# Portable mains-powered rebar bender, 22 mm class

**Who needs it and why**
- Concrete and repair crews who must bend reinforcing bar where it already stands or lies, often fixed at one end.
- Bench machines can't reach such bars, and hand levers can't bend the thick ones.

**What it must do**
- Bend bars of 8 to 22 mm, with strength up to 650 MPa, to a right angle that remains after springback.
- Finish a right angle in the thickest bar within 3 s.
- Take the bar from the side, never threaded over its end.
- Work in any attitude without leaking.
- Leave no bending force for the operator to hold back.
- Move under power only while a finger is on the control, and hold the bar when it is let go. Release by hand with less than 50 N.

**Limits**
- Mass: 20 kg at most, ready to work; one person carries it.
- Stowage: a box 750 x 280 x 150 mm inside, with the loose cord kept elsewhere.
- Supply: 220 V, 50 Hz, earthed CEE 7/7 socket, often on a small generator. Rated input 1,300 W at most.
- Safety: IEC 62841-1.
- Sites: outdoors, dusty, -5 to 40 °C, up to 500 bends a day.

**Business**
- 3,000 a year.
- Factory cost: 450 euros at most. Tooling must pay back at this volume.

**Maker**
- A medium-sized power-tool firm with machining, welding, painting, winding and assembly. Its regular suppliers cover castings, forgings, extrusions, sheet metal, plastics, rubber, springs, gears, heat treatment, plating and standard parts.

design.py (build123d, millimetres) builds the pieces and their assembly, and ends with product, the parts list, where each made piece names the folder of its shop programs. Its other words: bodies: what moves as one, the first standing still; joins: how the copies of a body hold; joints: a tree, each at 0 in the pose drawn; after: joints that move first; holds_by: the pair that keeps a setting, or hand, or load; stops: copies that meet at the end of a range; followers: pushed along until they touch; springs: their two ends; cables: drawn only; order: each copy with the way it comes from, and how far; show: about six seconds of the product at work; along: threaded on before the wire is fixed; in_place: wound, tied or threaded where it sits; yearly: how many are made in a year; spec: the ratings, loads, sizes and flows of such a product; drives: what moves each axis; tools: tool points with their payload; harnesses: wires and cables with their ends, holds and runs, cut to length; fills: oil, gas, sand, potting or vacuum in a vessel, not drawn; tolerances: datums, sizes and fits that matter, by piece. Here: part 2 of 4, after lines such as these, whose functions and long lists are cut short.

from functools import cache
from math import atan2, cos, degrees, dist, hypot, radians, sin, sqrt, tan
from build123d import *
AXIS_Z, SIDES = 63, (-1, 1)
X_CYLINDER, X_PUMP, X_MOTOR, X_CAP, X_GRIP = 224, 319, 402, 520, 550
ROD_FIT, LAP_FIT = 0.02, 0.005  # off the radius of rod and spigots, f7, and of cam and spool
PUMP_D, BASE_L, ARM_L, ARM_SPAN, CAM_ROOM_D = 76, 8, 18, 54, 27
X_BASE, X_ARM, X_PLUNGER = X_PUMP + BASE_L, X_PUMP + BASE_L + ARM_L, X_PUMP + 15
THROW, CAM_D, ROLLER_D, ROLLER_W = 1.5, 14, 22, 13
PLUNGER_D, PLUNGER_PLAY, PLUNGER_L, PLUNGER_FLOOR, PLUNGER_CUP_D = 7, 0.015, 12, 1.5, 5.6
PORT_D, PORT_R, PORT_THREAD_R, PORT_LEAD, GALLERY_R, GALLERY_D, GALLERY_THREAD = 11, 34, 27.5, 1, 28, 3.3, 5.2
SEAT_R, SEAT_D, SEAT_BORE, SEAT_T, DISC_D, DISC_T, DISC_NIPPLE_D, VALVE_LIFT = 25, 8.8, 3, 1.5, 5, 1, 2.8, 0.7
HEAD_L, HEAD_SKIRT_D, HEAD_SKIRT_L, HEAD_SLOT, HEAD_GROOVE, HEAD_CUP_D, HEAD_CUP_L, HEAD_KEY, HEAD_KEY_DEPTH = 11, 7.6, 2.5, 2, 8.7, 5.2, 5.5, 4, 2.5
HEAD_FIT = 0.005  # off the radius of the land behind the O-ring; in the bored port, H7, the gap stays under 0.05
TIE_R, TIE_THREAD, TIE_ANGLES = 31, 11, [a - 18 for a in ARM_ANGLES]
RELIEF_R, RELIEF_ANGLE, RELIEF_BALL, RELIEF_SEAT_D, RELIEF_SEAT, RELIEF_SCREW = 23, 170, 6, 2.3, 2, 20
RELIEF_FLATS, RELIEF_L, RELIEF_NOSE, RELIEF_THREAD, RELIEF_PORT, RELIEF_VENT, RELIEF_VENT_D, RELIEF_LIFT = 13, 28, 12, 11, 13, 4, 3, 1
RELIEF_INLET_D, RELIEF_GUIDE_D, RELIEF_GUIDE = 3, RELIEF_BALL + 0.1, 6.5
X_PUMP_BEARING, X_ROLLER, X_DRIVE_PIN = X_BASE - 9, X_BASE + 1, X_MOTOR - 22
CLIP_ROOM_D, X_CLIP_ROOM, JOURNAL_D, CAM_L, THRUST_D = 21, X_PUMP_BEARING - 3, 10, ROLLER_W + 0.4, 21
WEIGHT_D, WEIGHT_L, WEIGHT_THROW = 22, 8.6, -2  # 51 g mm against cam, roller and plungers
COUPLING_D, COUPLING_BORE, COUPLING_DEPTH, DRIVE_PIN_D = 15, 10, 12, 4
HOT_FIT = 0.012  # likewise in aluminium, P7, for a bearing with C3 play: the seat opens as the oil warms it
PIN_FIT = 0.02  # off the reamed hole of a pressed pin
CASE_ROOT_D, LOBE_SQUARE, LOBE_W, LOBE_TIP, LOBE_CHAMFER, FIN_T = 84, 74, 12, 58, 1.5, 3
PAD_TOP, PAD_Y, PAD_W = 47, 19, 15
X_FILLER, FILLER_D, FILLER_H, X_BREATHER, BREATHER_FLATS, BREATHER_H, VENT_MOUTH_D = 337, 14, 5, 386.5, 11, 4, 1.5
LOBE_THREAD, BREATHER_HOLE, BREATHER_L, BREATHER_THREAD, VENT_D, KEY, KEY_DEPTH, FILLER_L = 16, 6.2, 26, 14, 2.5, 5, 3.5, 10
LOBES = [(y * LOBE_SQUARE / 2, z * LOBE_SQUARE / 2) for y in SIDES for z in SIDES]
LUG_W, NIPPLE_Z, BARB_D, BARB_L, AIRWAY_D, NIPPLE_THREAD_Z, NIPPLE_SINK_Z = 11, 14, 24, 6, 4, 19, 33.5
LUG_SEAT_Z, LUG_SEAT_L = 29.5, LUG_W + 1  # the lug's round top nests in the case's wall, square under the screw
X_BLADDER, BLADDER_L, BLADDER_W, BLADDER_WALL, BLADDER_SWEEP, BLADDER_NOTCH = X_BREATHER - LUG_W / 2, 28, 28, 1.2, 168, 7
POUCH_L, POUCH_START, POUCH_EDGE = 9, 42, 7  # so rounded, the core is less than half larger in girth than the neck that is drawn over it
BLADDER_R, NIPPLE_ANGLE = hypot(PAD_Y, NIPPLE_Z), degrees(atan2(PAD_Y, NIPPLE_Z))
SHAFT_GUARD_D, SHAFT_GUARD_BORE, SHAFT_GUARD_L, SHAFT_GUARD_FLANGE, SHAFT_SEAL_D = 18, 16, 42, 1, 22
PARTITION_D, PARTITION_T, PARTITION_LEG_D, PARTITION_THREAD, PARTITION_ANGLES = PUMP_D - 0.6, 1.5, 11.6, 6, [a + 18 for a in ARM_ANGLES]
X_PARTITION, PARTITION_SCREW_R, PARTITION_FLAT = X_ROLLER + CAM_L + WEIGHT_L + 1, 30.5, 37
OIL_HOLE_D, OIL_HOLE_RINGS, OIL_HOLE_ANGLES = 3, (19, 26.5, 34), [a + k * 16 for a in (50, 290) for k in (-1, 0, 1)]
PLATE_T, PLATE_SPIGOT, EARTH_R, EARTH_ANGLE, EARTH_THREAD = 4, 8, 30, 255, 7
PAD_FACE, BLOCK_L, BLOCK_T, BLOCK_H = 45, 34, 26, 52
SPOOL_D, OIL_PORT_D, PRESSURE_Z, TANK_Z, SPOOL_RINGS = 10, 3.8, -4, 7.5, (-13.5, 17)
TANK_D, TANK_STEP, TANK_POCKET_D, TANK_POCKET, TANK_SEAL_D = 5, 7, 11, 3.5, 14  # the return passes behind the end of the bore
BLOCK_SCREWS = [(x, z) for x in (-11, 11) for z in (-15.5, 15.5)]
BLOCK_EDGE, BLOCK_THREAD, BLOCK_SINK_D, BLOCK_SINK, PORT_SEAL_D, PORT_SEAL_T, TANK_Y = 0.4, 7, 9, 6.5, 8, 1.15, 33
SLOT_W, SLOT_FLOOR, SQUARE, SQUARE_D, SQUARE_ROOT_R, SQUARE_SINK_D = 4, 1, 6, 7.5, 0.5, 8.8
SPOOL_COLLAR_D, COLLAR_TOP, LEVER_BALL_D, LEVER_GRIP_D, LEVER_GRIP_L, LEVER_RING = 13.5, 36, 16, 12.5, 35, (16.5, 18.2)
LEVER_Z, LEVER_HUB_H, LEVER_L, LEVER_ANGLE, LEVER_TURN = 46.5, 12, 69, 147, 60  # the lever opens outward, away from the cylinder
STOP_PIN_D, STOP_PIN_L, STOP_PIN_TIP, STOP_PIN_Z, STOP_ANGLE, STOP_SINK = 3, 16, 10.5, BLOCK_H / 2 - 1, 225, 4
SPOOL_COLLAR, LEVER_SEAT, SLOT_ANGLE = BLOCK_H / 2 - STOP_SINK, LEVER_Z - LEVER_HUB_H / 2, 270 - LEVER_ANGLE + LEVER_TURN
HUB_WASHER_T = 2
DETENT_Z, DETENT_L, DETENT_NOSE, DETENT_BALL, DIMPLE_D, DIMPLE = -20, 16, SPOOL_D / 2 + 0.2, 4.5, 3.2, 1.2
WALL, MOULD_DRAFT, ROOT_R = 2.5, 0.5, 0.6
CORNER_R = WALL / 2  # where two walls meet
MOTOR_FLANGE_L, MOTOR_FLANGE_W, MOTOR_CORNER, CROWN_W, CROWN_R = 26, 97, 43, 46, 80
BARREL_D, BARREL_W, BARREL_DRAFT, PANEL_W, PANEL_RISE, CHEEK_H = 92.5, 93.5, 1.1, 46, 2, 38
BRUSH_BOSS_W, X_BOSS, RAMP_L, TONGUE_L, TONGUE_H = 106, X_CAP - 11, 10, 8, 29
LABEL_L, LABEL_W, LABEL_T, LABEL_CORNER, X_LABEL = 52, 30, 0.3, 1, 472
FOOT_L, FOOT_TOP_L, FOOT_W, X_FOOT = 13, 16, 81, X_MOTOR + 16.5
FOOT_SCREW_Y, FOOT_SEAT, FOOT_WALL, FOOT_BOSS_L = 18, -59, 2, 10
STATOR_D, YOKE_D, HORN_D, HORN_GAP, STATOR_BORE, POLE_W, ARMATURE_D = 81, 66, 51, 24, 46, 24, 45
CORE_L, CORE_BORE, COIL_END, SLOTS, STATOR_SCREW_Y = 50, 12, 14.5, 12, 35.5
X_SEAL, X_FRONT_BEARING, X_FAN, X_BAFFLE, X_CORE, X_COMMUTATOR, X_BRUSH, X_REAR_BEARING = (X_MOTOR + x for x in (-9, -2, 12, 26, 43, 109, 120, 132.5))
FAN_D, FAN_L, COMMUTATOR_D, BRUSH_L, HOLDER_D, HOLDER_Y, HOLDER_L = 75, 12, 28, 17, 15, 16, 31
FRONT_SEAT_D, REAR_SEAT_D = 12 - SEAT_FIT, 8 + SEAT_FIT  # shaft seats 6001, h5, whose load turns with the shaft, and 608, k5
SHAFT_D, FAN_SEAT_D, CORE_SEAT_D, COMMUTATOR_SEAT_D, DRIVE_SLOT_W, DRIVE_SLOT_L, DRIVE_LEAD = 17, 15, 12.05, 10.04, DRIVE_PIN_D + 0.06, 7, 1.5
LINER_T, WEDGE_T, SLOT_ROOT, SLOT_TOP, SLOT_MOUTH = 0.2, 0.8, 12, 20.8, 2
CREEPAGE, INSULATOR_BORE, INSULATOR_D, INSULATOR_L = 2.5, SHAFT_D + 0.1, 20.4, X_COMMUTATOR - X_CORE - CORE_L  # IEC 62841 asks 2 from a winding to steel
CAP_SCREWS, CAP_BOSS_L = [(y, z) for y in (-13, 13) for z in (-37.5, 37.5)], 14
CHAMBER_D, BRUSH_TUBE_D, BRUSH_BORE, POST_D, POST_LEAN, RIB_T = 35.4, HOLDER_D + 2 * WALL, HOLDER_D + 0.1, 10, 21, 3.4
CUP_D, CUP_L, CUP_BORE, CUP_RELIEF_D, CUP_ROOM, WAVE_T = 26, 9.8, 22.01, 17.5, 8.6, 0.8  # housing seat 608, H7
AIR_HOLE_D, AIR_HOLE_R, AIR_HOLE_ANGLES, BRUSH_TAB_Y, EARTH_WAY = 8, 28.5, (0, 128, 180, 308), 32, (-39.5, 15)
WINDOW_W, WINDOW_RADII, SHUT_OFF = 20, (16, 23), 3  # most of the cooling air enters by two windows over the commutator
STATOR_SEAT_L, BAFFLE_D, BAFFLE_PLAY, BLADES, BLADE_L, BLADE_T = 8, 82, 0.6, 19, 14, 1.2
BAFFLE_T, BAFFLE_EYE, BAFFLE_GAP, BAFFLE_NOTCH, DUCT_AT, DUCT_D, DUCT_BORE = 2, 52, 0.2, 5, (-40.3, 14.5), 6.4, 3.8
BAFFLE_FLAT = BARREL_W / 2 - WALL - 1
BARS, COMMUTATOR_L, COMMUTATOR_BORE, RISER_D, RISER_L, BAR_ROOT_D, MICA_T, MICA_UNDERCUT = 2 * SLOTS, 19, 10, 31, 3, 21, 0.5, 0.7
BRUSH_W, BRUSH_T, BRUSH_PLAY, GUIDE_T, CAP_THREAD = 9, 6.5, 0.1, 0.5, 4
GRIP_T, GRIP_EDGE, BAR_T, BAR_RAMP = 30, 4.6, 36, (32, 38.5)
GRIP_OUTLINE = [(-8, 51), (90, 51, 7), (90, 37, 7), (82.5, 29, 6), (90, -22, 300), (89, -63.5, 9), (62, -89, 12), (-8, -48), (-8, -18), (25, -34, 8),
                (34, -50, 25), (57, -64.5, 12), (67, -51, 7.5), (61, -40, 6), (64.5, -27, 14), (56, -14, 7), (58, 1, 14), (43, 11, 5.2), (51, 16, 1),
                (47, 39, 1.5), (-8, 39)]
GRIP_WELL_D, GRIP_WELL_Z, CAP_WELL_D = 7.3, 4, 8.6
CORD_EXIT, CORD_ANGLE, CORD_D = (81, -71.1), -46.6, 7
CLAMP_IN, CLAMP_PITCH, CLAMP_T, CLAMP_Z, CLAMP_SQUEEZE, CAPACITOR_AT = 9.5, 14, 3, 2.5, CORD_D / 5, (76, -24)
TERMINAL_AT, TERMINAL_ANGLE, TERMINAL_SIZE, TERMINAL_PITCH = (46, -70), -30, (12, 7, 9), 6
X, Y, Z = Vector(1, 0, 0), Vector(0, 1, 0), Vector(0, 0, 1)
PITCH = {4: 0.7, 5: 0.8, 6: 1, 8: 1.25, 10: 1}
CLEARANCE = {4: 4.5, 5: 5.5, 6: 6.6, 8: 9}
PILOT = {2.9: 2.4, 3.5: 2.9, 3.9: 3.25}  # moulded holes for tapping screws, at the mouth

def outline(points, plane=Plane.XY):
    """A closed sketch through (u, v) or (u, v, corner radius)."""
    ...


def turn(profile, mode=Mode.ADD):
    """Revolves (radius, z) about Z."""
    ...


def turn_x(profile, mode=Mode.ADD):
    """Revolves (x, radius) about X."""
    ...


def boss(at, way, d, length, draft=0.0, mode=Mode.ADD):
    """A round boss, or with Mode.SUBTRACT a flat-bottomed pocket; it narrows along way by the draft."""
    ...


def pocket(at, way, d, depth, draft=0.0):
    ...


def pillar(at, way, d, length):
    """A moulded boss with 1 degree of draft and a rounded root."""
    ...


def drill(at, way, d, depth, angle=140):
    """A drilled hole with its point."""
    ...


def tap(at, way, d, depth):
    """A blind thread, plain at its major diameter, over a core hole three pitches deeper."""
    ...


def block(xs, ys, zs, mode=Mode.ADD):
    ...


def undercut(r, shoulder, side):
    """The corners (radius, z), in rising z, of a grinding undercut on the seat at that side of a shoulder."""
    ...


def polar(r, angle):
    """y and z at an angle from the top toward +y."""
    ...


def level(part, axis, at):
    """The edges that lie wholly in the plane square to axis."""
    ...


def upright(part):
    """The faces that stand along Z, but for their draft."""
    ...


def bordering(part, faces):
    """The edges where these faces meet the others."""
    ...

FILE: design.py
def make_partition():
    """Perforated wall that keeps the bladder from the pump and its counterweight. Origin on the axis at its front face"""
    leg = X_PARTITION - X_ARM
    screws = [Vector(0, *polar(PARTITION_SCREW_R, angle)) for angle in PARTITION_ANGLES]
    with BuildPart() as partition:
        with BuildSketch(Plane.YZ):
            Circle(PARTITION_D / 2)
            Circle(SHAFT_GUARD_D / 2 + 0.4, mode=Mode.SUBTRACT)
            with Locations((PARTITION_FLAT, 0)):  # a flat leaves room for the gate's vestige
                Rectangle(PARTITION_D, PARTITION_D, align=(Align.MIN, Align.CENTER), mode=Mode.SUBTRACT)
            for d, places in ((CLEARANCE[6], [polar(TIE_R, angle) for angle in TIE_ANGLES]), (RELIEF_FLATS + 3, [polar(RELIEF_R, RELIEF_ANGLE)]),
                              (OIL_HOLE_D, [polar(r, angle) for r in OIL_HOLE_RINGS for angle in OIL_HOLE_ANGLES])):
                with Locations(*places):
                    Circle(d / 2, mode=Mode.SUBTRACT)
        extrude(amount=PARTITION_T)
        # Three hollow legs stand on the pump's arms, and sink the screws' heads
        pillar(screws, -X, PARTITION_LEG_D, leg)
        pocket([at + X * PARTITION_T for at in screws], -X, PARTITION_LEG_D - 2 * PARTITION_T, leg, 1)
        pocket(screws, -X, CLEARANCE[4], leg)
    return partition.part


def make_bearing_plate():
    """Rear wall of the reservoir. Origin on the face that bears on the case, z toward the motor"""
    fit, rim, seal, bearing = PUMP_D / 2 - 0.03, CASE_ROOT_D / 2 - 0.05, X_SEAL - X_MOTOR, X_FRONT_BEARING - X_MOTOR
    hole, seat, floor = SHAFT_GUARD_D / 2, SHAFT_SEAL_D / 2, seal - SHAFT_GUARD_FLANGE
    with BuildPart() as plate:
        turn([(hole, floor - 1.2), (16, floor - 1.2), (17, -PLATE_SPIGOT), (fit - 0.5, -PLATE_SPIGOT), (fit, 1 - PLATE_SPIGOT), (fit, -5.5),
              (36.4, -5.5), (36.4, -2.8), (fit, -2.8), (fit, 0), (rim, 0), (rim, PLATE_T - 0.5), (rim - 0.5, PLATE_T), (19, PLATE_T),
              (18, bearing + 8), (14.5, bearing + 8), (14 - HOT_FIT, bearing + 7.5), (14 - HOT_FIT, bearing),  # housing seat 6001
              (seat + 0.5, bearing), (seat, bearing - 1), (seat, floor), (hole, floor)])
        for angle in TIE_ANGLES:
            y, z = polar(TIE_R, angle)
            pocket((-z, y, PLATE_T), -Z, CLEARANCE[5], PLATE_T + PLATE_SPIGOT)
        y, z = polar(EARTH_R, EARTH_ANGLE)
        tap((-z, y, PLATE_T), -Z, 4, EARTH_THREAD)
    return plate.part


def make_shaft_guard():
    """Keeps the bladder off the running shaft; the shaft seal clamps its flange in the plate. Origin on the flange's back"""
    r, bore, rim = SHAFT_GUARD_D / 2 - 0.04, SHAFT_GUARD_BORE / 2, SHAFT_SEAL_D / 2 - 0.2
    with BuildPart() as guard:
        turn([(bore, 0), (rim, 0), (rim, SHAFT_GUARD_FLANGE), (r, SHAFT_GUARD_FLANGE), (r, SHAFT_GUARD_L - 1), (r - 0.4, SHAFT_GUARD_L),
              (bore, SHAFT_GUARD_L)])
    return guard.part


def make_eccentric_shaft():
    """Origin at the front of its cam, which stands off toward +x, opposite its counterweight; the armature's nose enters its socket"""
    journal, collar, end = X_PUMP_BEARING - X_ROLLER, CAM_L + WEIGHT_L, X_DRIVE_PIN + 6 - X_ROLLER
    seat, race, cup = JOURNAL_D / 2, CAM_D / 2 - LAP_FIT, COUPLING_D / 2
    with BuildPart() as cam:
        turn([(0, 0), (race - 0.1, 0), (race, 1), (race, CAM_L - 1), (race - 0.25, CAM_L - 1), (race - 0.25, CAM_L), (0, CAM_L)])
    with BuildPart() as shaft:
        turn([(0, journal - 2.4), (4.5, journal - 2.4), (seat, journal - 1.9), (seat, journal - 1.1), (4.8, journal - 1.1), (4.8, journal),
              (seat, journal), (seat, -1), (4.6, -1), (4.6, 0), (0, 0)])  # shaft seat 6000, groove DIN 471
        with Locations((THROW, 0)):
            add(cam.part)
        boss((WEIGHT_THROW, 0, CAM_L), Z, WEIGHT_D, WEIGHT_L)
        turn([(0, collar), (cup, collar), (cup, end - 0.5), (cup - 0.5, end), (0, end)])
        fillet(min(level(shaft, Z, collar), key=lambda e: e.length), 0.8)
        drill((0, 0, end), -Z, COUPLING_BORE - 0.2, COUPLING_DEPTH + 1)
        pocket((0, 0, end), -Z, COUPLING_BORE, COUPLING_DEPTH)
        pocket((0, 0, end), -Z, COUPLING_BORE + 1, 0.5, 45)
        pocket((0, -cup, X_DRIVE_PIN - X_ROLLER), Y, DRIVE_PIN_D - PIN_FIT, COUPLING_D)
    return shaft.part


def make_thrust_washer():
    """Keeps the roller on the cam and bears on the ball bearing's inner ring only"""
    with BuildPart() as washer:
        turn([(5.05, 0), (7, 0), (7, 1), (THRUST_D / 2, 1), (THRUST_D / 2, 2), (5.05, 2)])
    return washer.part


def make_plunger():
    """A ground cup; its foot rides on the roller. It lies under oil, which flushes air out through the slit"""
    r, cup = (PLUNGER_D - PLUNGER_PLAY) / 2, PLUNGER_CUP_D / 2
    with BuildPart() as plunger:
        turn([(0, 0), (r - 0.3, 0), (r, 0.3), (r, PLUNGER_L), (cup, PLUNGER_L), (cup, PLUNGER_FLOOR), (0, PLUNGER_FLOOR)])
    return plunger.part


def make_valve_seat():
    """A hardened disc that the pump head clamps on the port's ledge; the plunger's spring bears on its back"""
    return make_ring(SEAT_BORE, SEAT_D, SEAT_T)


def make_delivery_valve():
    """A disc whose nipple guides the spring and limits the lift"""
    disc, nipple, top = DISC_D / 2, DISC_NIPPLE_D / 2, HEAD_CUP_L - VALVE_LIFT
    with BuildPart() as valve:
        turn([(0, 0), (disc, 0), (disc, DISC_T), (nipple, DISC_T), (nipple, top), (0, top)])
    return valve.part


def head_body():
    """The pump head as turned: skirt, M10 x 1 thread, O-ring groove and land."""
    land, root, skirt, cup = PORT_D / 2 - HEAD_FIT, PORT_D / 2 - 1.2, HEAD_SKIRT_D / 2, HEAD_CUP_D / 2
    with BuildPart() as head:
        turn([(cup, 0), (skirt, 0), (skirt, HEAD_SKIRT_L), (4.4, HEAD_SKIRT_L), (5, HEAD_SKIRT_L + 0.6), (5, HEAD_GROOVE - 1), (root, HEAD_GROOVE - 1),
              (root, HEAD_GROOVE + 1), (land, HEAD_GROOVE + 1), (land, HEAD_L - 0.3), (land - 0.3, HEAD_L), (0, HEAD_L), (0, HEAD_CUP_L), (cup, HEAD_CUP_L)])
    return head.part


def make_pump_head():
    """Screw plug of a port, tightened to 5 N m. Its skirt clamps the seat and guides the valve; the oil leaves by the slots. Origin on the seat"""
    with BuildPart() as head:
        add(head_body())
        with BuildSketch():
            Rectangle(PORT_D, HEAD_SLOT)
            Rectangle(HEAD_SLOT, PORT_D)
        extrude(amount=HEAD_SLOT, mode=Mode.SUBTRACT)
        drill((0, 0, HEAD_L), -Z, HEAD_KEY - 0.05, HEAD_KEY_DEPTH + 0.3)
        hex_socket(HEAD_L, HEAD_KEY, HEAD_KEY_DEPTH)
    return head.part


def make_relief_body():
    """Cartridge of the relief valve, M10 x 1; it is set to 210 bar on the bench and locked. Origin at its shoulder"""
    room, guide, seat, start = 3.4, RELIEF_GUIDE_D / 2, RELIEF_SEAT_D / 2, RELIEF_L - RELIEF_THREAD
    with BuildPart() as body:
        with BuildSketch():
            RegularPolygon(RELIEF_FLATS / 2, 6, major_radius=False)
        extrude(amount=RELIEF_L)
        turn([(0, -RELIEF_NOSE), (4.3, -RELIEF_NOSE), (5, 0.7 - RELIEF_NOSE), (5, -2), (4.3, -2), (4.3, 0), (0, 0)])
        # The ball runs in a close guide, and seats on the hard edge between a reamed hole and the ground floor
        turn([(0, 0), (seat, 0), (seat, RELIEF_SEAT), (guide, RELIEF_SEAT), (guide, RELIEF_GUIDE), (room, RELIEF_GUIDE), (room, start), (4, start),
              (4, RELIEF_L), (0, RELIEF_L)], Mode.SUBTRACT)
        drill((0, 0, -RELIEF_NOSE), Z, RELIEF_INLET_D, RELIEF_NOSE)
        pocket((0, -RELIEF_FLATS / 2, RELIEF_VENT), Y, RELIEF_VENT_D, RELIEF_FLATS)
    return body.part


def bladder_body(less):
    """The solid bag with its neck, smaller all round by less. It curves round the shaft, and a tie screw passes in its notch."""
    shoulder, notch, root = BARB_L + less, Rot(0, 0, TIE_ANGLES[2] - NIPPLE_ANGLE) * Pos(TIE_R, 0), BLADDER_NOTCH / 2 + less
    flare, depth = polar(BLADDER_W, 30)
    vee = outline([(-2 * root, 0, root), (depth - 2 * root, -flare), (depth - 2 * root, flare)])
    with BuildPart() as bag:
        with BuildSketch(Plane.XY.offset(less - POUCH_L)) as plan:
            SlotArc(Edge.make_circle(BLADDER_R, start_angle=-BLADDER_SWEEP, end_angle=0), BLADDER_W - 2 * less)
            add(notch * vee, mode=Mode.SUBTRACT)
            fillet(plan.vertices().sort_by_distance(notch.position)[2:4], POUCH_EDGE + 1 - less)
        extrude(amount=POUCH_L + BLADDER_L - 2 * less)
        fillet(level(bag, Z, BLADDER_L - less) + level(bag, Z, less - POUCH_L), POUCH_EDGE - less)
        # A step leaves room for the nipple
        extrude(outline([(PUMP_D, shoulder), (-less, shoulder, 1 + less), (-less - 0.5, -POUCH_L), (PUMP_D, -POUCH_L)],
                        Plane.YZ.rotated((0, 0, -POUCH_START))), PUMP_D, dir=X.rotate(Axis.Z, -POUCH_START), mode=Mode.SUBTRACT)
        boss((BLADDER_R, 0, 0), Z, BARB_D + 2 * (BLADDER_WALL - less), BARB_L + 2)
    return bag.part


def make_bladder():
    """Air bag of 65 cm3 in the reservoir, open to the breather. Origin on the tool's axis at its mouth"""
    # The oil is filled to the brim with the ram out, while the bag stands full. The returning rod presses 37 cm3 out of it, and hot oil 14 more.
    with BuildPart() as bladder:
        add(bladder_body(0))
        add(bladder_body(BLADDER_WALL), mode=Mode.SUBTRACT)
    return bladder.part


def nipple_lug():
    """The section of the lug, whose top lies in its seat in the case."""
    with BuildSketch() as lug:
        with Locations((PAD_Y, (NIPPLE_Z + LUG_SEAT_Z) / 2)):
            SlotCenterToCenter(LUG_SEAT_Z - NIPPLE_Z, LUG_W, rotation=90)
    return lug.sketch


def make_bladder_nipple():
    """Barbed elbow that the breather screw draws into its seat in the case. Origin on the tool's axis at the screw"""
    barb, tip = -LUG_W / 2, -LUG_W / 2 - BARB_L
    with BuildPart() as nipple:
        extrude(Plane.YZ * nipple_lug(), LUG_W / 2, both=True)
        boss((barb, PAD_Y, NIPPLE_Z), -X, BARB_D + 0.08, BARB_L - 2)
        boss((tip + 2, PAD_Y, NIPPLE_Z), -X, BARB_D + 0.6, 2, 20)
        drill((tip, PAD_Y, NIPPLE_Z), X, AIRWAY_D, -tip)
        drill((0, PAD_Y, PUMP_D / 2), -Z, 6 - PITCH[6], PUMP_D / 2 - NIPPLE_Z + 1)
        pocket((0, PAD_Y, NIPPLE_THREAD_Z), Z, 6, PUMP_D / 2)
        pocket((0, PAD_Y, NIPPLE_SINK_Z), Z, CLEARANCE[6], PUMP_D / 2)
    return nipple.part


def make_breather_screw():
    """Hollow M6 screw: holds the bladder's nipple and vents it through a flat of its head. Its bonded seal is tight at 1.2 N m."""
    r = BREATHER_FLATS / 2
    with BuildPart() as screw:
        with BuildSketch():
            RegularPolygon(r, 6, major_radius=False)
        extrude(amount=BREATHER_H)
        turn([(r - 0.2, BREATHER_H), (r + 1, BREATHER_H), (r + 1, BREATHER_H - 0.7)], Mode.SUBTRACT)
        turn([(0, -BREATHER_L), (2.3, -BREATHER_L), (3, 0.7 - BREATHER_L), (3, 0), (0, 0)])
        drill((0, 0, -BREATHER_L), Z, VENT_D, BREATHER_L + BREATHER_H / 2)
        drill((0, -r, BREATHER_H / 2), Y, VENT_MOUTH_D, r, 118)
    return screw.part


def make_filler_plug():
    """M10 x 1; its port opens into the gap between two arms of the pump."""
    r = FILLER_D / 2
    with BuildPart() as plug:
        turn([(0, 0), (r, 0), (r, FILLER_H - 1, 1), (KEY / 2 + 1, FILLER_H), (0, FILLER_H)])
        turn([(0, -FILLER_L), (4.3, -FILLER_L), (5, 0.7 - FILLER_L), (5, -2), (4.3, -2), (4.3, 0), (0, 0)])
        drill((0, 0, FILLER_H), -Z, KEY - 0.05, KEY_DEPTH + 0.3)  # room for the broach's chips
        hex_socket(FILLER_H, KEY, KEY_DEPTH)
    return plug.part


# ---------------------------------------------------------------- release valve

def make_valve_block():
    """Origin at its middle, on the spool's axis; the face toward -y lies on the cylinder."""
    face, top = -BLOCK_T / 2, BLOCK_H / 2
    with BuildPart() as valve:
        Box(BLOCK_L, BLOCK_T, BLOCK_H)
        chamfer(valve.edges().filter_by(Axis.Y), BLOCK_EDGE)
        chamfer(level(valve, Y, face) + level(valve, Y, -face), BLOCK_EDGE)
        pocket((0, 0, top), -Z, SPOOL_D, BLOCK_H)
        pocket((0, 0, top), -Z, SPOOL_COLLAR_D + 0.5, STOP_SINK)
        pocket((0, 0, top - STOP_SINK), -Z, SPOOL_D + 1.2, 1.5, 30)
        # The stop pin swings in this sector
        with BuildSketch(Plane.XY.offset(top)):
            with BuildLine():
                swing = CenterArc((0, 0), STOP_PIN_TIP, STOP_ANGLE - LEVER_TURN, LEVER_TURN)
                Polyline(swing @ 1, (0, 0), swing @ 0)
            make_face()
            offset(amount=STOP_PIN_D / 2)
        extrude(amount=-STOP_SINK, mode=Mode.SUBTRACT)
        for z in (PRESSURE_Z, TANK_Z):
            pocket((0, face, z), Y, OIL_PORT_D, -face)
        pocket((0, face, PRESSURE_Z), Y, PORT_SEAL_D, PORT_SEAL_T)
        pocket((TANK_STEP / 2, face, TANK_Z), Y, TANK_SEAL_D, PORT_SEAL_T)
        pocket((TANK_STEP / 2, face, TANK_Z), Y, TANK_POCKET_D, TANK_POCKET)
        for x, z in BLOCK_SCREWS:
            pocket((x, -face, z), -Y, CLEARANCE[5], BLOCK_T)
            pocket((x, -face, z), -Y, BLOCK_SINK_D, BLOCK_SINK)
        pocket((0, -face, DETENT_Z), -Y, 8, -face)  # thread of the detent
    return valve.part


def spool_body():
    """The spool as turned: grooves for the E-clip, the O-rings and the grinding wheel, then collar, lever seat and M6 stud."""
    r, collar, under, stud = SPOOL_D / 2 - LAP_FIT, SPOOL_COLLAR_D / 2, -BLOCK_H / 2 - 0.1, LEVER_SEAT + LEVER_HUB_H - 1
    seat = LEVER_SEAT - HUB_WASHER_T
    with BuildPart() as spool:
        turn([(0, under - 3), (r - 0.5, under - 3), (r, under - 2), (r, SPOOL_COLLAR), (collar, SPOOL_COLLAR), (collar, COLLAR_TOP - 0.5),
              (collar - 0.5, COLLAR_TOP), (5.5, COLLAR_TOP), (5.5, seat), (SQUARE_D / 2, seat), (SQUARE_D / 2, stud), (3, stud), (3, stud + 7.9),
              (2.3, stud + 8.6), (0, stud + 8.6)])
        for root, top, width in ((4, under, 1.05), *((3.8, z + 1, 2) for z in SPOOL_RINGS), (r - 0.25, SPOOL_COLLAR, 1), (2.3, stud + 2, 2)):
            turn([(root, top - width), (collar, top - width), (collar, top), (root, top)], Mode.SUBTRACT)
    return spool.part


DIMPLE_PLACE = Rot(0, 0, 90 - LEVER_ANGLE) * Pos(SPOOL_D / 2, 0, DETENT_Z)


def make_valve_spool():
    """Ground rotary spool; its slot joins the two ports when the lever is turned. The lever points along +x."""
    side = Plane.XZ.rotated((0, 0, STOP_ANGLE - LEVER_ANGLE))
    mouth = side.from_local_coords((SPOOL_COLLAR_D / 2 + 1, STOP_PIN_Z))
    with BuildPart() as flat:  # one of the four of the lever's square
        extrude(outline([(SQUARE / 2, LEVER_SEAT, SQUARE_ROOT_R), (SQUARE_D, LEVER_SEAT), (SQUARE_D, LEVER_SEAT + LEVER_HUB_H),
                         (SQUARE / 2, LEVER_SEAT + LEVER_HUB_H)], Plane.XZ), SQUARE_D, both=True)
    with BuildPart() as slot:
        with BuildSketch(Plane.YZ.offset(SLOT_FLOOR)):
            with Locations((0, (PRESSURE_Z + TANK_Z) / 2)):
                SlotCenterToCenter(TANK_Z - PRESSURE_Z + 1, SLOT_W, rotation=90)
        extrude(amount=SPOOL_D / 2)
        fillet(level(slot, X, SLOT_FLOOR), SLOT_W / 2 - 0.05)
    with BuildPart() as spool:
        add(spool_body())
        with PolarLocations(0, 4):
            add(flat.part, mode=Mode.SUBTRACT)
        add(Rot(0, 0, SLOT_ANGLE) * slot.part, mode=Mode.SUBTRACT)
        pocket(mouth, -side.x_dir, STOP_PIN_D - PIN_FIT, SPOOL_COLLAR_D + 2)
        drill(DIMPLE_PLACE.position, -DIMPLE_PLACE.x_axis.direction, DIMPLE_D, DIMPLE, 118)  # takes the detent's ball when the valve is shut
    return spool.part


def lever_body():
    """The lever as turned: ball hub, finger ring and knurled end."""
    grip, start = LEVER_GRIP_D / 2, LEVER_L - LEVER_GRIP_L
    with BuildPart() as lever:
        with BuildSketch() as section:
            Circle(LEVER_BALL_D / 2)
            split(bisect_by=Plane.ZX)
            add(outline([(4, 0), (4, 4), (LEVER_RING[0], 4.7), (LEVER_RING[0], 7.2, 0.7), (LEVER_RING[1], 7.2, 0.7), (LEVER_RING[1], 4.8),
                         (start - 2, 5.7), (start, grip), (LEVER_L - 1, grip), (LEVER_L, grip - 1), (LEVER_L, 0)]))
            fillet(section.vertices().sort_by_distance((7, 4, 0))[0], 4)
        revolve(axis=Axis.X)
    return lever.part


def make_release_lever():
    """Origin at the hub's centre."""
    with BuildPart() as lever:
        add(lever_body())
        for side in SIDES:
            pocket((0, 0, side * LEVER_HUB_H / 2), side * Z, LEVER_BALL_D, 3)
        pocket((0, 0, -LEVER_HUB_H / 2), Z, SQUARE_SINK_D, 2, 45)
        with BuildSketch():
            RectangleRounded(SQUARE + 0.1, SQUARE + 0.1, 1)
        extrude(amount=LEVER_HUB_H, both=True, mode=Mode.SUBTRACT)
    return lever.part


# ---------------------------------------------------------------- series motor

X_SHOULDER, TO_TOOTH = X_FRONT_BEARING + 8, Rot(0, 0, 180 / SLOTS)


def make_armature_shaft():
    """Origin at the shoulder behind the front bearing; the slotted nose drives the eccentric; knurls hold fan and commutator"""
    nose, seal, fan, core, bars, rear = (x - X_SHOULDER for x in (X_DRIVE_PIN - 4, X_SEAL - 4, X_FAN, X_CORE, X_COMMUTATOR, X_REAR_BEARING))
    pilot = COUPLING_BORE / 2 - 0.02
    front, hub, stack, ring, tail = (d / 2 for d in (FRONT_SEAT_D, FAN_SEAT_D, CORE_SEAT_D, COMMUTATOR_SEAT_D, REAR_SEAT_D))
    with BuildPart() as shaft:
        turn([(0, nose), (pilot - 0.6, nose), (pilot, nose + 0.6), (pilot, seal - 2), (front, seal), (front, -1), (front - 0.2, -1), (front - 0.2, 0),
              (hub - 0.6, 0), (hub, 2), (hub, fan + FAN_L), (SHAFT_D / 2, fan + FAN_L), (SHAFT_D / 2, core), *undercut(stack, core, 1),
              (stack, core + CORE_L), (stack - 0.5, core + CORE_L + 1), (stack - 0.5, bars), (ring, bars), (ring, rear - 1),
              (ring - 0.3, rear), (tail - 0.2, rear), (tail - 0.2, rear + 1), (tail, rear + 1), (tail, rear + 6.5), (tail - 0.5, rear + 7), (0, rear + 7)])
        flank = [(DRIVE_SLOT_W / 2 + DRIVE_LEAD, nose), (DRIVE_SLOT_W / 2, nose + DRIVE_LEAD), (DRIVE_SLOT_W / 2, nose + DRIVE_SLOT_L)]
        extrude(outline(flank + [(-x, z) for x, z in reversed(flank)], Plane.XZ), front, both=True, mode=Mode.SUBTRACT)
    return shaft.part


def slot_corners(less):
    """One pear-shaped slot of the armature, smaller all round by less."""
    half = [(SLOT_TOP - less, less - 4, 2 - less), (SLOT_ROOT + less, less - 1.7, 1.2 - less)]
    return half + [(x, -y, r) for x, y, r in reversed(half)]


def slot_wedge():
    with BuildSketch() as wedge:
        add(outline(slot_corners(LINER_T)))
        split(bisect_by=Plane.YZ.offset(SLOT_TOP - LINER_T - WEDGE_T))
    return wedge.sketch


def lamination():
    """The armature's slotted disc."""
    slot = outline(slot_corners(0))
    with BuildSketch() as disc:
        Circle(ARMATURE_D / 2)
        with PolarLocations(0, SLOTS):
            add(slot, mode=Mode.SUBTRACT)
        with PolarLocations(ARMATURE_D / 2, SLOTS):
            Rectangle(6, SLOT_MOUTH, mode=Mode.SUBTRACT)
    return disc.sketch


def make_end_insulator():
    """Its star keeps a head of the winding off the core, and its tube off the shaft. Origin on the core's face, a tooth on +x"""
    tube, lean = INSULATOR_D / 2, INSULATOR_L * tan(radians(MOULD_DRAFT))
    with BuildPart() as star:
        extrude(lamination(), CREEPAGE, taper=MOULD_DRAFT)
    with BuildPart() as insulator:
        add(TO_TOOTH * star.part)
        turn([(0, 0), (tube + 1, 0), (tube + 1, CREEPAGE), (tube, CREEPAGE, ROOT_R), (tube - lean, INSULATOR_L), (0, INSULATOR_L)])
        pocket((0, 0, INSULATOR_L), -Z, INSULATOR_BORE, INSULATOR_L, -MOULD_DRAFT)
    return insulator.part


def make_slot_wedge():
    """Closes a slot over its coils. Origin as the core's"""
    with BuildPart() as wedge:
        extrude(Pos(0, 0, -CREEPAGE) * slot_wedge(), CORE_L + 2 * CREEPAGE)
    return wedge.part


def make_slot_liner():
    """Insulating paper between core and winding. Origin as the core's"""
    with BuildPart() as liner:
        with BuildSketch(Plane.XY.offset(-CREEPAGE)):
            add(outline(slot_corners(0)))
            add(outline(slot_corners(LINER_T)), mode=Mode.SUBTRACT)
        extrude(amount=CORE_L + 2 * CREEPAGE)
    return liner.part


def make_armature_core():
    """Stack of 0.5 mm laminations"""
    with BuildPart() as core:
        extrude(lamination(), CORE_L)
        pocket((0, 0, 0), Z, CORE_BORE, CORE_L)
    return core.part


def make_armature_winding():
    """Lap winding with its two heads. Origin as the core's"""
    front, rear, slot, wedge = -CREEPAGE, CORE_L + CREEPAGE, outline(slot_corners(LINER_T)), slot_wedge()
    tube, risers = INSULATOR_D / 2, X_COMMUTATOR - X_CORE
    with BuildPart() as winding:
        with BuildSketch(Plane.XY.offset(front)):
            with PolarLocations(0, SLOTS):
                add(slot)
                add(wedge, mode=Mode.SUBTRACT)
        extrude(amount=rear - front)
        turn([(tube, front, 1), (21, front), (21, -COIL_END, 8), (tube, -COIL_END, 2)])
        turn([(tube, rear, 1), (21, rear), (21, CORE_L + COIL_END - 3, 6), (RISER_D / 2 - 1, risers), (tube, risers)])
    return winding.part


def make_commutator_bar():
    """A copper wedge, dovetailed into the hub; the coil ends are fused to its riser"""
    root, track, riser, half = BAR_ROOT_D / 2, COMMUTATOR_D / 2, RISER_D / 2, radians(180 / BARS)
    apex = MICA_T / 2 / sin(half)
    with BuildPart() as bar:
        turn([(track - 1.5, 0), (riser, 0), (riser, RISER_L), (track, RISER_L), (track, COMMUTATOR_L), (track - 1.5, COMMUTATOR_L),
              (track - 1.5, COMMUTATOR_L - 4), (root, COMMUTATOR_L - 1.5), (root, 1.5), (track - 1.5, 4)])
        extrude(outline([(apex, 0), *[(apex + riser, side * riser * tan(half)) for side in SIDES]]), COMMUTATOR_L, mode=Mode.INTERSECT)
    return bar.part


def make_commutator():
    """The moulded hub; between the bars it is undercut"""
    bar = make_commutator_bar()
    with BuildPart() as commutator:
        add(make_ring(COMMUTATOR_BORE, COMMUTATOR_D - 2 * MICA_UNDERCUT, COMMUTATOR_L))
        with PolarLocations(0, BARS):
            add(bar, mode=Mode.SUBTRACT)
    return commutator.part


def make_fan():
    """Radial fan, pressed on the shaft's knurl"""
    seat = FAN_SEAT_D / 2
    with BuildPart() as fan:
        turn([(seat - 0.05, 0), (FAN_D / 2, 0), (FAN_D / 2, 2), (seat + 2.7, 2, 1), (seat + 2.5, FAN_L), (seat + 0.3, FAN_L), (seat - 0.05, FAN_L / 2)])
        with BuildSketch(Plane.XY.offset(2)):
            with PolarLocations((FAN_D - BLADE_L) / 2 - 1, BLADES):
                Rectangle(BLADE_L, BLADE_T)
        extrude(amount=FAN_L - 2, taper=0.6)
        fillet([e for e in level(fan, Z, 2) if e.geom_type == GeomType.LINE], ROOT_R)
    return fan.part


def make_stator_core():
    """Two-pole stack of 0.5 mm laminations, the poles along x"""
    with BuildPart() as core:
        with BuildSketch():
            Circle(HORN_D / 2)
            Rectangle(HORN_GAP, STATOR_D, mode=Mode.SUBTRACT)
            Rectangle(YOKE_D + 2, POLE_W)
            Circle(STATOR_BORE / 2, mode=Mode.SUBTRACT)
            with Locations((0, STATOR_SCREW_Y), (0, -STATOR_SCREW_Y)):
                Circle(4.2)
        extrude(amount=CORE_L)
        turn([(YOKE_D / 2, 0), (STATOR_D / 2, 0), (STATOR_D / 2, CORE_L), (YOKE_D / 2, CORE_L)])
        for side in SIDES:
            pocket((0, side * STATOR_SCREW_Y, 0), Z, 4.3, CORE_L)
    return core.part


def make_field_liner():
    """Insulating paper in one corner of pole, horn and yoke; it stands proud all round. Origin at the stator's middle"""
    with BuildPart() as liner:
        for less, mode in ((0, Mode.ADD), (LINER_T, Mode.SUBTRACT)):
            with BuildSketch():
                Circle(YOKE_D / 2 - less)
                Circle(HORN_D / 2 + less, mode=Mode.SUBTRACT)
                with Locations((HORN_GAP / 2 - CREEPAGE, POLE_W / 2 + less)):
                    Rectangle(YOKE_D, YOKE_D, align=Align.MIN, mode=Mode.INTERSECT)
            extrude(amount=CORE_L / 2 + CREEPAGE, both=True, mode=mode)
    return liner.part


def make_field_coil():
    """Wound round the pole at +x; its heads stand clear of the stack. Origin as the stator's"""
    with BuildPart() as coil:
        add(Pos(0, 0, -COIL_END) * make_ring(HORN_D + 2 * LINER_T, YOKE_D - 2 * LINER_T, CORE_L + 2 * COIL_END))
        with BuildSketch(Plane.YZ.offset(HORN_GAP / 2)):
            with Locations((0, CORE_L / 2)):
                RectangleRounded(YOKE_D - 6, CORE_L + 2 * COIL_END - 1, 12)
                RectangleRounded(POLE_W + 2 * LINER_T, CORE_L + 2 * (CREEPAGE + 1), 1, mode=Mode.SUBTRACT)
        extrude(amount=YOKE_D, mode=Mode.INTERSECT)
    return coil.part

def make_fan_baffle():
    """Shuts the housing but for the fan's eye. Its skirt reaches the stator and its legs the bearing plate, so it can't creep into the fan"""
    length, r, duct = X_CORE - X_BAFFLE, BAFFLE_D / 2, (-DUCT_AT[1], DUCT_AT[0])
    with BuildPart() as baffle:
        loft([Rot(0, -90, 0) * barrel_section(z, WALL + BAFFLE_GAP + drafted(X_BAFFLE - X_MOTOR + z)) for z in (0, BAFFLE_T)], ruled=True)
        with BuildSketch():  # notches for the housing's ribs
            with PolarLocations(r + 0.75, 4, 45):
                Rectangle(5, RIB_T - 1, align=(Align.MIN, Align.CENTER))
            with Locations((BAFFLE_FLAT, 0)):  # a flat keeps the gate's vestige off the housing
                Rectangle(BAFFLE_D, BAFFLE_D, align=(Align.MIN, Align.CENTER))
        extrude(amount=BAFFLE_T, mode=Mode.SUBTRACT)
        pocket((0, 0, 0), Z, BAFFLE_EYE, BAFFLE_T)
        turn([(r - 4, 0), (r + 0.7, 0), (r + 0.7, BAFFLE_T), (r + 0.06, BAFFLE_T, 0.5), (r, 9), (r - 0.2, length), (r - 1.8, length),
              (r - 2, BAFFLE_T, 1), (r - 4, BAFFLE_T)])
        for side in SIDES:  # notches over the stator's screws
            extrude(outline([(-7, length - BAFFLE_NOTCH), (7, length - BAFFLE_NOTCH), (8, length), (-8, length)], Plane.XZ.offset(side * 30)), side * 12,
                    mode=Mode.SUBTRACT)
        with BuildSketch():
            with PolarLocations(r - 0.7, 4, 45):
                Rectangle(2.2, 7)
        extrude(amount=X_MOTOR + PLATE_T + BAFFLE_PLAY - X_BAFFLE, taper=0.6)
        # A closed duct takes the earth lead past the fan
        boss(duct, -Z, DUCT_D, X_BAFFLE - X_FAN, MOULD_DRAFT)
        pocket((*duct, X_FAN - X_BAFFLE), Z, DUCT_BORE, X_CORE - X_FAN, -MOULD_DRAFT)
    return baffle.part


def make_bearing_cup():
    """Knurled insert in which the rear bearing floats. Origin at its mouth"""
    r, bore, floor = CUP_D / 2, CUP_BORE / 2, 7 + WAVE_T
    with BuildPart() as cup:
        turn([(bore + 0.5, 0), (r, 0), (r, CUP_L, CORNER_R), (0, CUP_L), (0, CUP_ROOM), (CUP_RELIEF_D / 2, CUP_ROOM), (CUP_RELIEF_D / 2, floor),
              (bore, floor), (bore, 1)])
    return cup.part


def make_wave_washer():
    """Preloads the armature's bearings; drawn free, 0.3 higher than its gap"""
    wave = [(x, (WAVE_T if k % 2 else 0) - 0.15) for k, x in enumerate((-11, -7, 0, 7, 11))]
    with BuildPart() as washer:
        extrude(outline(wave + [(x, z + 0.3) for x, z in reversed(wave)], Plane.XZ), CUP_D, both=True)
        add(Pos(0, 0, -1) * make_ring(17.8, 21.6, 3), mode=Mode.INTERSECT)
    return washer.part


def brush_way():
    with BuildPart() as way:
        Box(BRUSH_W + BRUSH_PLAY, BRUSH_T + BRUSH_PLAY, HOLDER_L, align=(Align.CENTER, Align.CENTER, Align.MIN))
    return way.part


def make_brush_guide():
    """The holder's brass tube, with the tab for its lead"""
    tab = BRUSH_TAB_Y - HOLDER_Y
    with BuildPart() as guide:
        with BuildSketch():
            RectangleRounded(BRUSH_W + BRUSH_PLAY + 2 * GUIDE_T, BRUSH_T + BRUSH_PLAY + 2 * GUIDE_T, GUIDE_T)
        extrude(amount=HOLDER_L - CAP_THREAD)
        block((0, HOLDER_D / 2), (-GUIDE_T, GUIDE_T), (tab - 2, tab + 2))
        add(brush_way(), mode=Mode.SUBTRACT)
        boss((0, 0, 0), Z, HOLDER_D - 0.1, HOLDER_L, mode=Mode.INTERSECT)
    return guide.part


def make_brush_holder():
    with BuildPart() as holder:
        boss((0, 0, 0), Z, HOLDER_D, HOLDER_L)
        chamfer(level(holder, Z, 0), 0.5)
        add([make_brush_guide(), brush_way()], mode=Mode.SUBTRACT)
        pocket((0, 0, HOLDER_L), -Z, 12, CAP_THREAD)
    return holder.part


def make_carbon_brush():
    """Its face is bedded to the commutator"""
    r = COMMUTATOR_D / 2 + 0.5
    with BuildPart() as brush:
        block((-BRUSH_W / 2, BRUSH_W / 2), (-BRUSH_T / 2, BRUSH_T / 2), (-1, BRUSH_L))
        pocket((-BRUSH_W, 0, -r), X, 2 * r, 2 * BRUSH_W)
    return brush.part


def make_brush_cap():
    with BuildPart() as cap:
        turn([(0, -3), (6, -3), (6, 0), (7.3, 0), (7.3, 2.5, 0.5), (0, 2.5)])
        block((-8, 8), (-0.7, 0.7), (1.2, 2.5), Mode.SUBTRACT)
    return cap.part


# ---------------------------------------------------------------- motor housing and grip

def drafted(x):
    """How far the barrel has narrowed at x from the motor housing's front face."""
    return (x - MOTOR_FLANGE_L) * tan(radians(BARREL_DRAFT))


def barrel_section(x, less, cheek=0, ridge=0):
    """The round barrel with its four panels, smaller all round by less; the side panels stand out further by cheek, and by ridge at z = 0."""
    crest, edge, brow = BARREL_W / 2 - less, CHEEK_H / 2 - 0.6 * less, PANEL_W / 2 - 0.65 * less
    root, foot = 33 - 0.7 * less, 27 - 0.7 * less
    side = [(crest + cheek, edge, 6 - less), (root + cheek / 2, foot - cheek / 2)]
    top = [(crest, LABEL_W / 2 + 3 - 0.2 * less, 11 - less), (crest - PANEL_RISE + 0.2 * less, brow, 6 - less), (root, foot + 1)]
    with BuildSketch(Plane.YZ.offset(x)) as section:
        Circle(BARREL_D / 2 - less)
        for quarter, middle, angle in ((side, [(crest + cheek + ridge, 0)] if ridge else [], 0), (top, [], 90)):
            half = [(p[0], -p[1], *p[2:]) for p in reversed(quarter)] + middle + quarter
            add(Rot(0, 0, angle) * outline(half + [(-p[0], -p[1], *p[2:]) for p in half]))
        fillet([v for v in section.vertices() if abs(Vector(v).length - BARREL_D / 2 + less) < 1e-4], 4 + less)
    return section.sketch


def flange_section(x, less):
    """The motor flange: a square with bowed sides, whose crowns run flush into the barrel's panels."""
    corner, crown = MOTOR_CORNER - less - x / 100, (MOTOR_FLANGE_W - (MOTOR_FLANGE_W - BARREL_W) * x / MOTOR_FLANGE_L) / 2 - less
    side = [(crown, -CROWN_W / 2, CROWN_R), (crown, CROWN_W / 2, CROWN_R), (corner, corner, 7 - less)]
    half = side + [(-v, u, r) for u, v, r in side]
    return outline(half + [(-u, -v, r) for u, v, r in half], Plane.YZ.offset(x))


CHEEK = (BRUSH_BOSS_W - BARREL_W) / 2 + drafted(X_CAP - X_MOTOR)


def housing_ribs():
    """Four ribs that centre the housing on the bearing plate, then centre the stator and stop it"""
    start, shoulder, floor = (x - X_MOTOR for x in (X_BAFFLE + 3, X_CORE + CORE_L, X_CAP - WALL))
    seat, post = STATOR_D / 2, LOBE_SQUARE / sqrt(2) - 4
    with BuildPart() as ribs:
        with BuildSketch(Plane.YZ.offset(floor)):
            with PolarLocations(seat, 4, 45):
                Rectangle(20, RIB_T)
        extrude(amount=-floor, taper=MOULD_DRAFT)
        turn_x([(0, post), (0, CASE_ROOT_D / 2 + 0.1), (start, CASE_ROOT_D / 2 - 0.17), (start + 3, BAFFLE_D / 2), (shoulder - STATOR_SEAT_L, seat),
                (shoulder, seat), (shoulder, seat - 3), (floor, seat - 3.5), (floor, post)], Mode.INTERSECT)
    return ribs.part


def housing_room():
    """The inside of the motor housing"""
    shoulder, brush, bearing, ramp, floor = (x - X_MOTOR for x in (X_CORE + CORE_L, X_BRUSH, X_REAR_BEARING, X_BOSS, X_CAP - WALL))
    step, far = MOTOR_FLANGE_L - WALL, MOTOR_FLANGE_W / 2
    near = (LOBE_SQUARE - POST_D / sqrt(2) / sin(radians(45 - POST_LEAN))) / 2
    root = near + (far - near) * tan(radians(POST_LEAN))
    with BuildPart() as room:
        loft([flange_section(0, WALL), flange_section(step, WALL)], ruled=True)
        fillet(level(room, X, step), CORNER_R)
        # Posts of the motor screws
        post = outline([(near, near, POST_D / 2), (far, root), (far, far), (root, far)])
        with BuildSketch(Plane.YZ.offset(step)):
            with PolarLocations(0, 4):
                add(post)
        extrude(amount=-step, taper=MOULD_DRAFT, mode=Mode.SUBTRACT)
        loft([barrel_section(0, WALL + drafted(0)), barrel_section(floor, WALL + drafted(floor))], ruled=True)
        fillet(level(room, X, floor), CORNER_R)
        pocket((brush, -far, 0), Y, BRUSH_TUBE_D, 2 * far)
        fillet(room.edges(Select.NEW), CORNER_R)
        add(housing_ribs(), mode=Mode.SUBTRACT)
        # Bosses of the stator's screws, each tied to the wall
        with BuildSketch(Plane.YZ.offset(floor)):
            with PolarLocations(STATOR_SCREW_Y, 2):
                Circle(4)
                Rectangle(10, WALL, align=(Align.MIN, Align.CENTER))
        extrude(amount=shoulder - floor, taper=MOULD_DRAFT, mode=Mode.SUBTRACT)
        turn_x([(ramp, 0), (ramp, CHAMBER_D / 2), (bearing, CHAMBER_D / 2 - 0.3, CORNER_R), (bearing, CUP_D / 2),
                (bearing + CUP_L, CUP_D / 2, CORNER_R), (bearing + CUP_L, 0)])
    return room.part


def tongue_recess():
    """Takes a tongue of the rear cap, and cores out the cheek before it and under it."""
    ramp, mouth, rear = (x - X_MOTOR for x in (X_BOSS, X_CAP - TONGUE_L, X_REAR_BEARING))
    nose, floor, lip = ramp - RAMP_L / 2, BARREL_W / 2 - drafted(ramp) + 0.3, BRUSH_BOSS_W / 2 - WALL
    hollow = [(nose - 1.5, floor, 0.7), (ramp + 0.5, lip - 0.2, CORNER_R), (rear, lip + 0.1), (rear, floor - 0.4)]
    notch = [(mouth, floor + 1), (mouth, lip + 5), (rear, lip + 5), (rear, floor + 1)]
    with BuildPart() as recess:
        for plan, half in ((hollow, CHEEK_H / 2 - WALL - 0.2), (notch, TONGUE_H / 2)):
            with BuildPart() as room:
                extrude(outline(plan), TONGUE_H, both=True)
                extrude(outline([(nose, -half), (rear, -half - 0.4), (rear, half + 0.4), (nose, half)], Plane.XZ), BRUSH_BOSS_W, both=True,
                        mode=Mode.INTERSECT)
                if plan is hollow:
                    fillet([e for e in bordering(room, upright(room)) if e.center().X < rear - 0.1], ROOT_R)
    return recess.part


def brush_core(side):
    """A brush tube's bore as moulded; it is reamed afterward"""
    with BuildPart() as core:
        boss((X_BRUSH - X_MOTOR, side * BRUSH_BOSS_W / 2, 0), -side * Y, BRUSH_BORE - 0.4, BRUSH_BOSS_W / 2 - COMMUTATOR_D / 2, MOULD_DRAFT)
    return core.part


def chamber_windows():
    """Open the commutator's chamber above and below, from the bearing's boss through the back wall"""
    rear, front, (inner, outer) = X_REAR_BEARING + 2 * WALL - X_MOTOR, X_CAP - WALL - X_MOTOR, WINDOW_RADII
    half, lean = WINDOW_W / 2, (rear - front) * tan(radians(SHUT_OFF))
    with BuildPart() as windows:
        turn_x([(rear, inner), (rear, outer), (front, outer - lean), (front, inner + lean)])
        extrude(outline([(rear, -half), (rear, half), (front, half - lean), (front, lean - half)]), outer + 1, both=True, mode=Mode.INTERSECT)
        fillet([e for e in windows.edges() if e.bounding_box().size.X > WALL], 1.5)
    return windows.part


def housing_moulding():
    """Cored from the front and moulded over the bearing cup; slides form the cheeks over the brushes."""
    end, shoulder, brush, bearing, ramp = (x - X_MOTOR for x in (X_CAP, X_CORE + CORE_L, X_BRUSH, X_REAR_BEARING, X_BOSS))
    reach, chamber, hub, tail, recess = HOLDER_Y + HOLDER_L, CHAMBER_D / 2 + WALL, CUP_D / 2 + WALL, bearing + CUP_L + WALL, tongue_recess()
    with BuildPart() as housing:
        loft([flange_section(0, 0), flange_section(MOTOR_FLANGE_L, 0)], ruled=True)
        loft([barrel_section(x, drafted(x), cheek) for x, cheek in ((12, 0), (ramp - RAMP_L, 0), (ramp, CHEEK), (end, CHEEK))], ruled=True)
        # Under the rear cap: brush tubes, commutator chamber, bearing boss, screw bosses and air holes
        with BuildSketch(Plane.XZ):
            with Locations((brush - 2, 0)):
                SlotCenterToCenter(4, BRUSH_TUBE_D)
        extrude(amount=reach, both=True)
        turn_x([(end, 0), (end, chamber), (bearing + WALL, chamber - 0.3, 2.5), (bearing + WALL, hub + 0.2, 1), (tail, hub, CORNER_R + WALL),
                (tail, 0)])
        back = housing.faces().filter_by(Plane.YZ).filter_by_position(Axis.X, end - 0.1, end + 0.1)[0]
        fillet(back.inner_wires()[0].edges() + [e for e in housing.edges(Select.NEW) if e.center().X > end + 0.1], CORNER_R)
        pillar([(end, y, z) for y, z in CAP_SCREWS], X, 8.5, CAP_BOSS_L)
        pocket([(end + CAP_BOSS_L, y, z) for y, z in CAP_SCREWS], -X, PILOT[3.9], CAP_BOSS_L, MOULD_DRAFT)
        add([housing_room(), recess, recess.mirror(Plane.XZ)], mode=Mode.SUBTRACT)
        add(chamber_windows(), mode=Mode.SUBTRACT)
        pocket([(end, *polar(AIR_HOLE_R, angle)) for angle in AIR_HOLE_ANGLES], -X, AIR_HOLE_D, WALL)
        pocket((end, *EARTH_WAY), -X, 4.5, WALL)
        pocket([(MOTOR_FLANGE_L, y, z) for y, z in LOBES], -X, CLEARANCE[5], MOTOR_FLANGE_L, -MOULD_DRAFT)
        add([brush_core(side) for side in SIDES], mode=Mode.SUBTRACT)
        pocket([(brush, side * BRUSH_TAB_Y, 0) for side in SIDES], X, 9, HOLDER_D, -1)
        pocket([(shoulder, side * STATOR_SCREW_Y, 0) for side in SIDES], X, PILOT[3.9], 16, MOULD_DRAFT)
        tips = [Vector(X_FOOT - X_MOTOR, side * FOOT_SCREW_Y, FOOT_SEAT + FOOT_WALL) for side in SIDES]  # bosses inside the foot
        pillar([tip + Z * FOOT_BOSS_L for tip in tips], -Z, 8.3, FOOT_BOSS_L)
        pocket(tips, Z, PILOT[3.9], FOOT_BOSS_L + WALL + 1, MOULD_DRAFT)
    return housing.part


def make_motor_housing():
    """Its two brush bores are reamed in line. Origin on the axis at its front face."""
    with BuildPart() as housing:
        add(housing_moulding())
        pocket((X_BRUSH - X_MOTOR, -BRUSH_BOSS_W / 2, 0), Y, BRUSH_BORE, BRUSH_BOSS_W)
    return housing.part


def foot_saddle():
    """The motor flange over the foot, with the pocket that hollows the foot from above"""
    floor, front, half = WALL - AXIS_Z, FOOT_WALL - FOOT_L / 2, FOOT_W / 2 - FOOT_WALL
    with BuildPart() as saddle:
        extrude(outline([(front, floor), (-front, floor), (0.2 - front, floor + 8, 30), (3 - front, floor + 22), (front - 0.4, floor + 22)], Plane.XZ),
                FOOT_W, both=True)
        extrude(outline([(-half, floor), (half, floor), (half + 0.4, floor + 22), (-half - 0.4, floor + 22)], Plane.YZ), FOOT_W, both=True, mode=Mode.INTERSECT)
        fillet([e for e in saddle.edges() if e.center().Z < (floor + 21 if e.length < half else floor + 1)], 0.8)
        with BuildSketch(Plane.XY.offset(floor)):
            with GridLocations(0, 2 * FOOT_SCREW_Y, 1, 2):
                Rectangle(FOOT_L, CAP_WELL_D + 2 * FOOT_WALL)
        extrude(amount=FOOT_SEAT + FOOT_WALL - floor, taper=5, mode=Mode.SUBTRACT)
        loft([Pos(X_MOTOR - X_FOOT, 0, 0) * flange_section(x, 0) for x in (0, MOTOR_FLANGE_L)], ruled=True)
    return saddle.part


def make_foot():
    """Hollow moulded block under the motor flange; its back sweeps out to the flange's edge. Origin on the tool's axis."""
    front, top = -FOOT_L / 2, 24 - AXIS_Z
    with BuildPart() as foot:
        with BuildSketch(Plane.XY.offset(-AXIS_Z)):
            with Locations((front, 0)):
                Rectangle(2 * FOOT_L, FOOT_W, align=(Align.MIN, Align.CENTER))
        extrude(amount=top + AXIS_Z, taper=-1)
        extrude(outline([(-front, -AXIS_Z), (0.2 - front, 11 - AXIS_Z, 60), (front + FOOT_TOP_L, top), (2 * FOOT_L, top), (2 * FOOT_L, -AXIS_Z)], Plane.XZ),
                FOOT_W, both=True, mode=Mode.SUBTRACT)
        fillet([e for e in foot.edges() if e.center().Z < top - 1 and (e.length < FOOT_W / 2 or e.center().Z < 1 - AXIS_Z)], 1.5)
        add(foot_saddle(), mode=Mode.SUBTRACT)
        for side in SIDES:
            pocket((0, side * FOOT_SCREW_Y, -AXIS_Z), Z, CAP_WELL_D, AXIS_Z + FOOT_SEAT, 1)
            pocket((0, side * FOOT_SCREW_Y, FOOT_SEAT), Z, 4.3, 6)
    return foot.part


def make_rating_plate():
    with BuildPart() as plate:
        with BuildSketch():
            RectangleRounded(LABEL_L, LABEL_W, LABEL_CORNER)
        extrude(amount=LABEL_T)
    return plate.part


CORD_PLACE = Pos(*CORD_EXIT) * Rot(0, 0, CORD_ANGLE)
TERMINAL_PLACE = Pos(*TERMINAL_AT, WALL - GRIP_T / 2) * Rot(0, 0, TERMINAL_ANGLE)
CLAMP_SCREWS = [(CORD_PLACE * Pos(-CLAMP_IN, side * CLAMP_PITCH / 2)).position for side in SIDES]


@cache
def grip_plan(less):
    return Face(grip_plan(0).outer_wire().offset_2d(-less)) if less else outline(GRIP_OUTLINE).face()
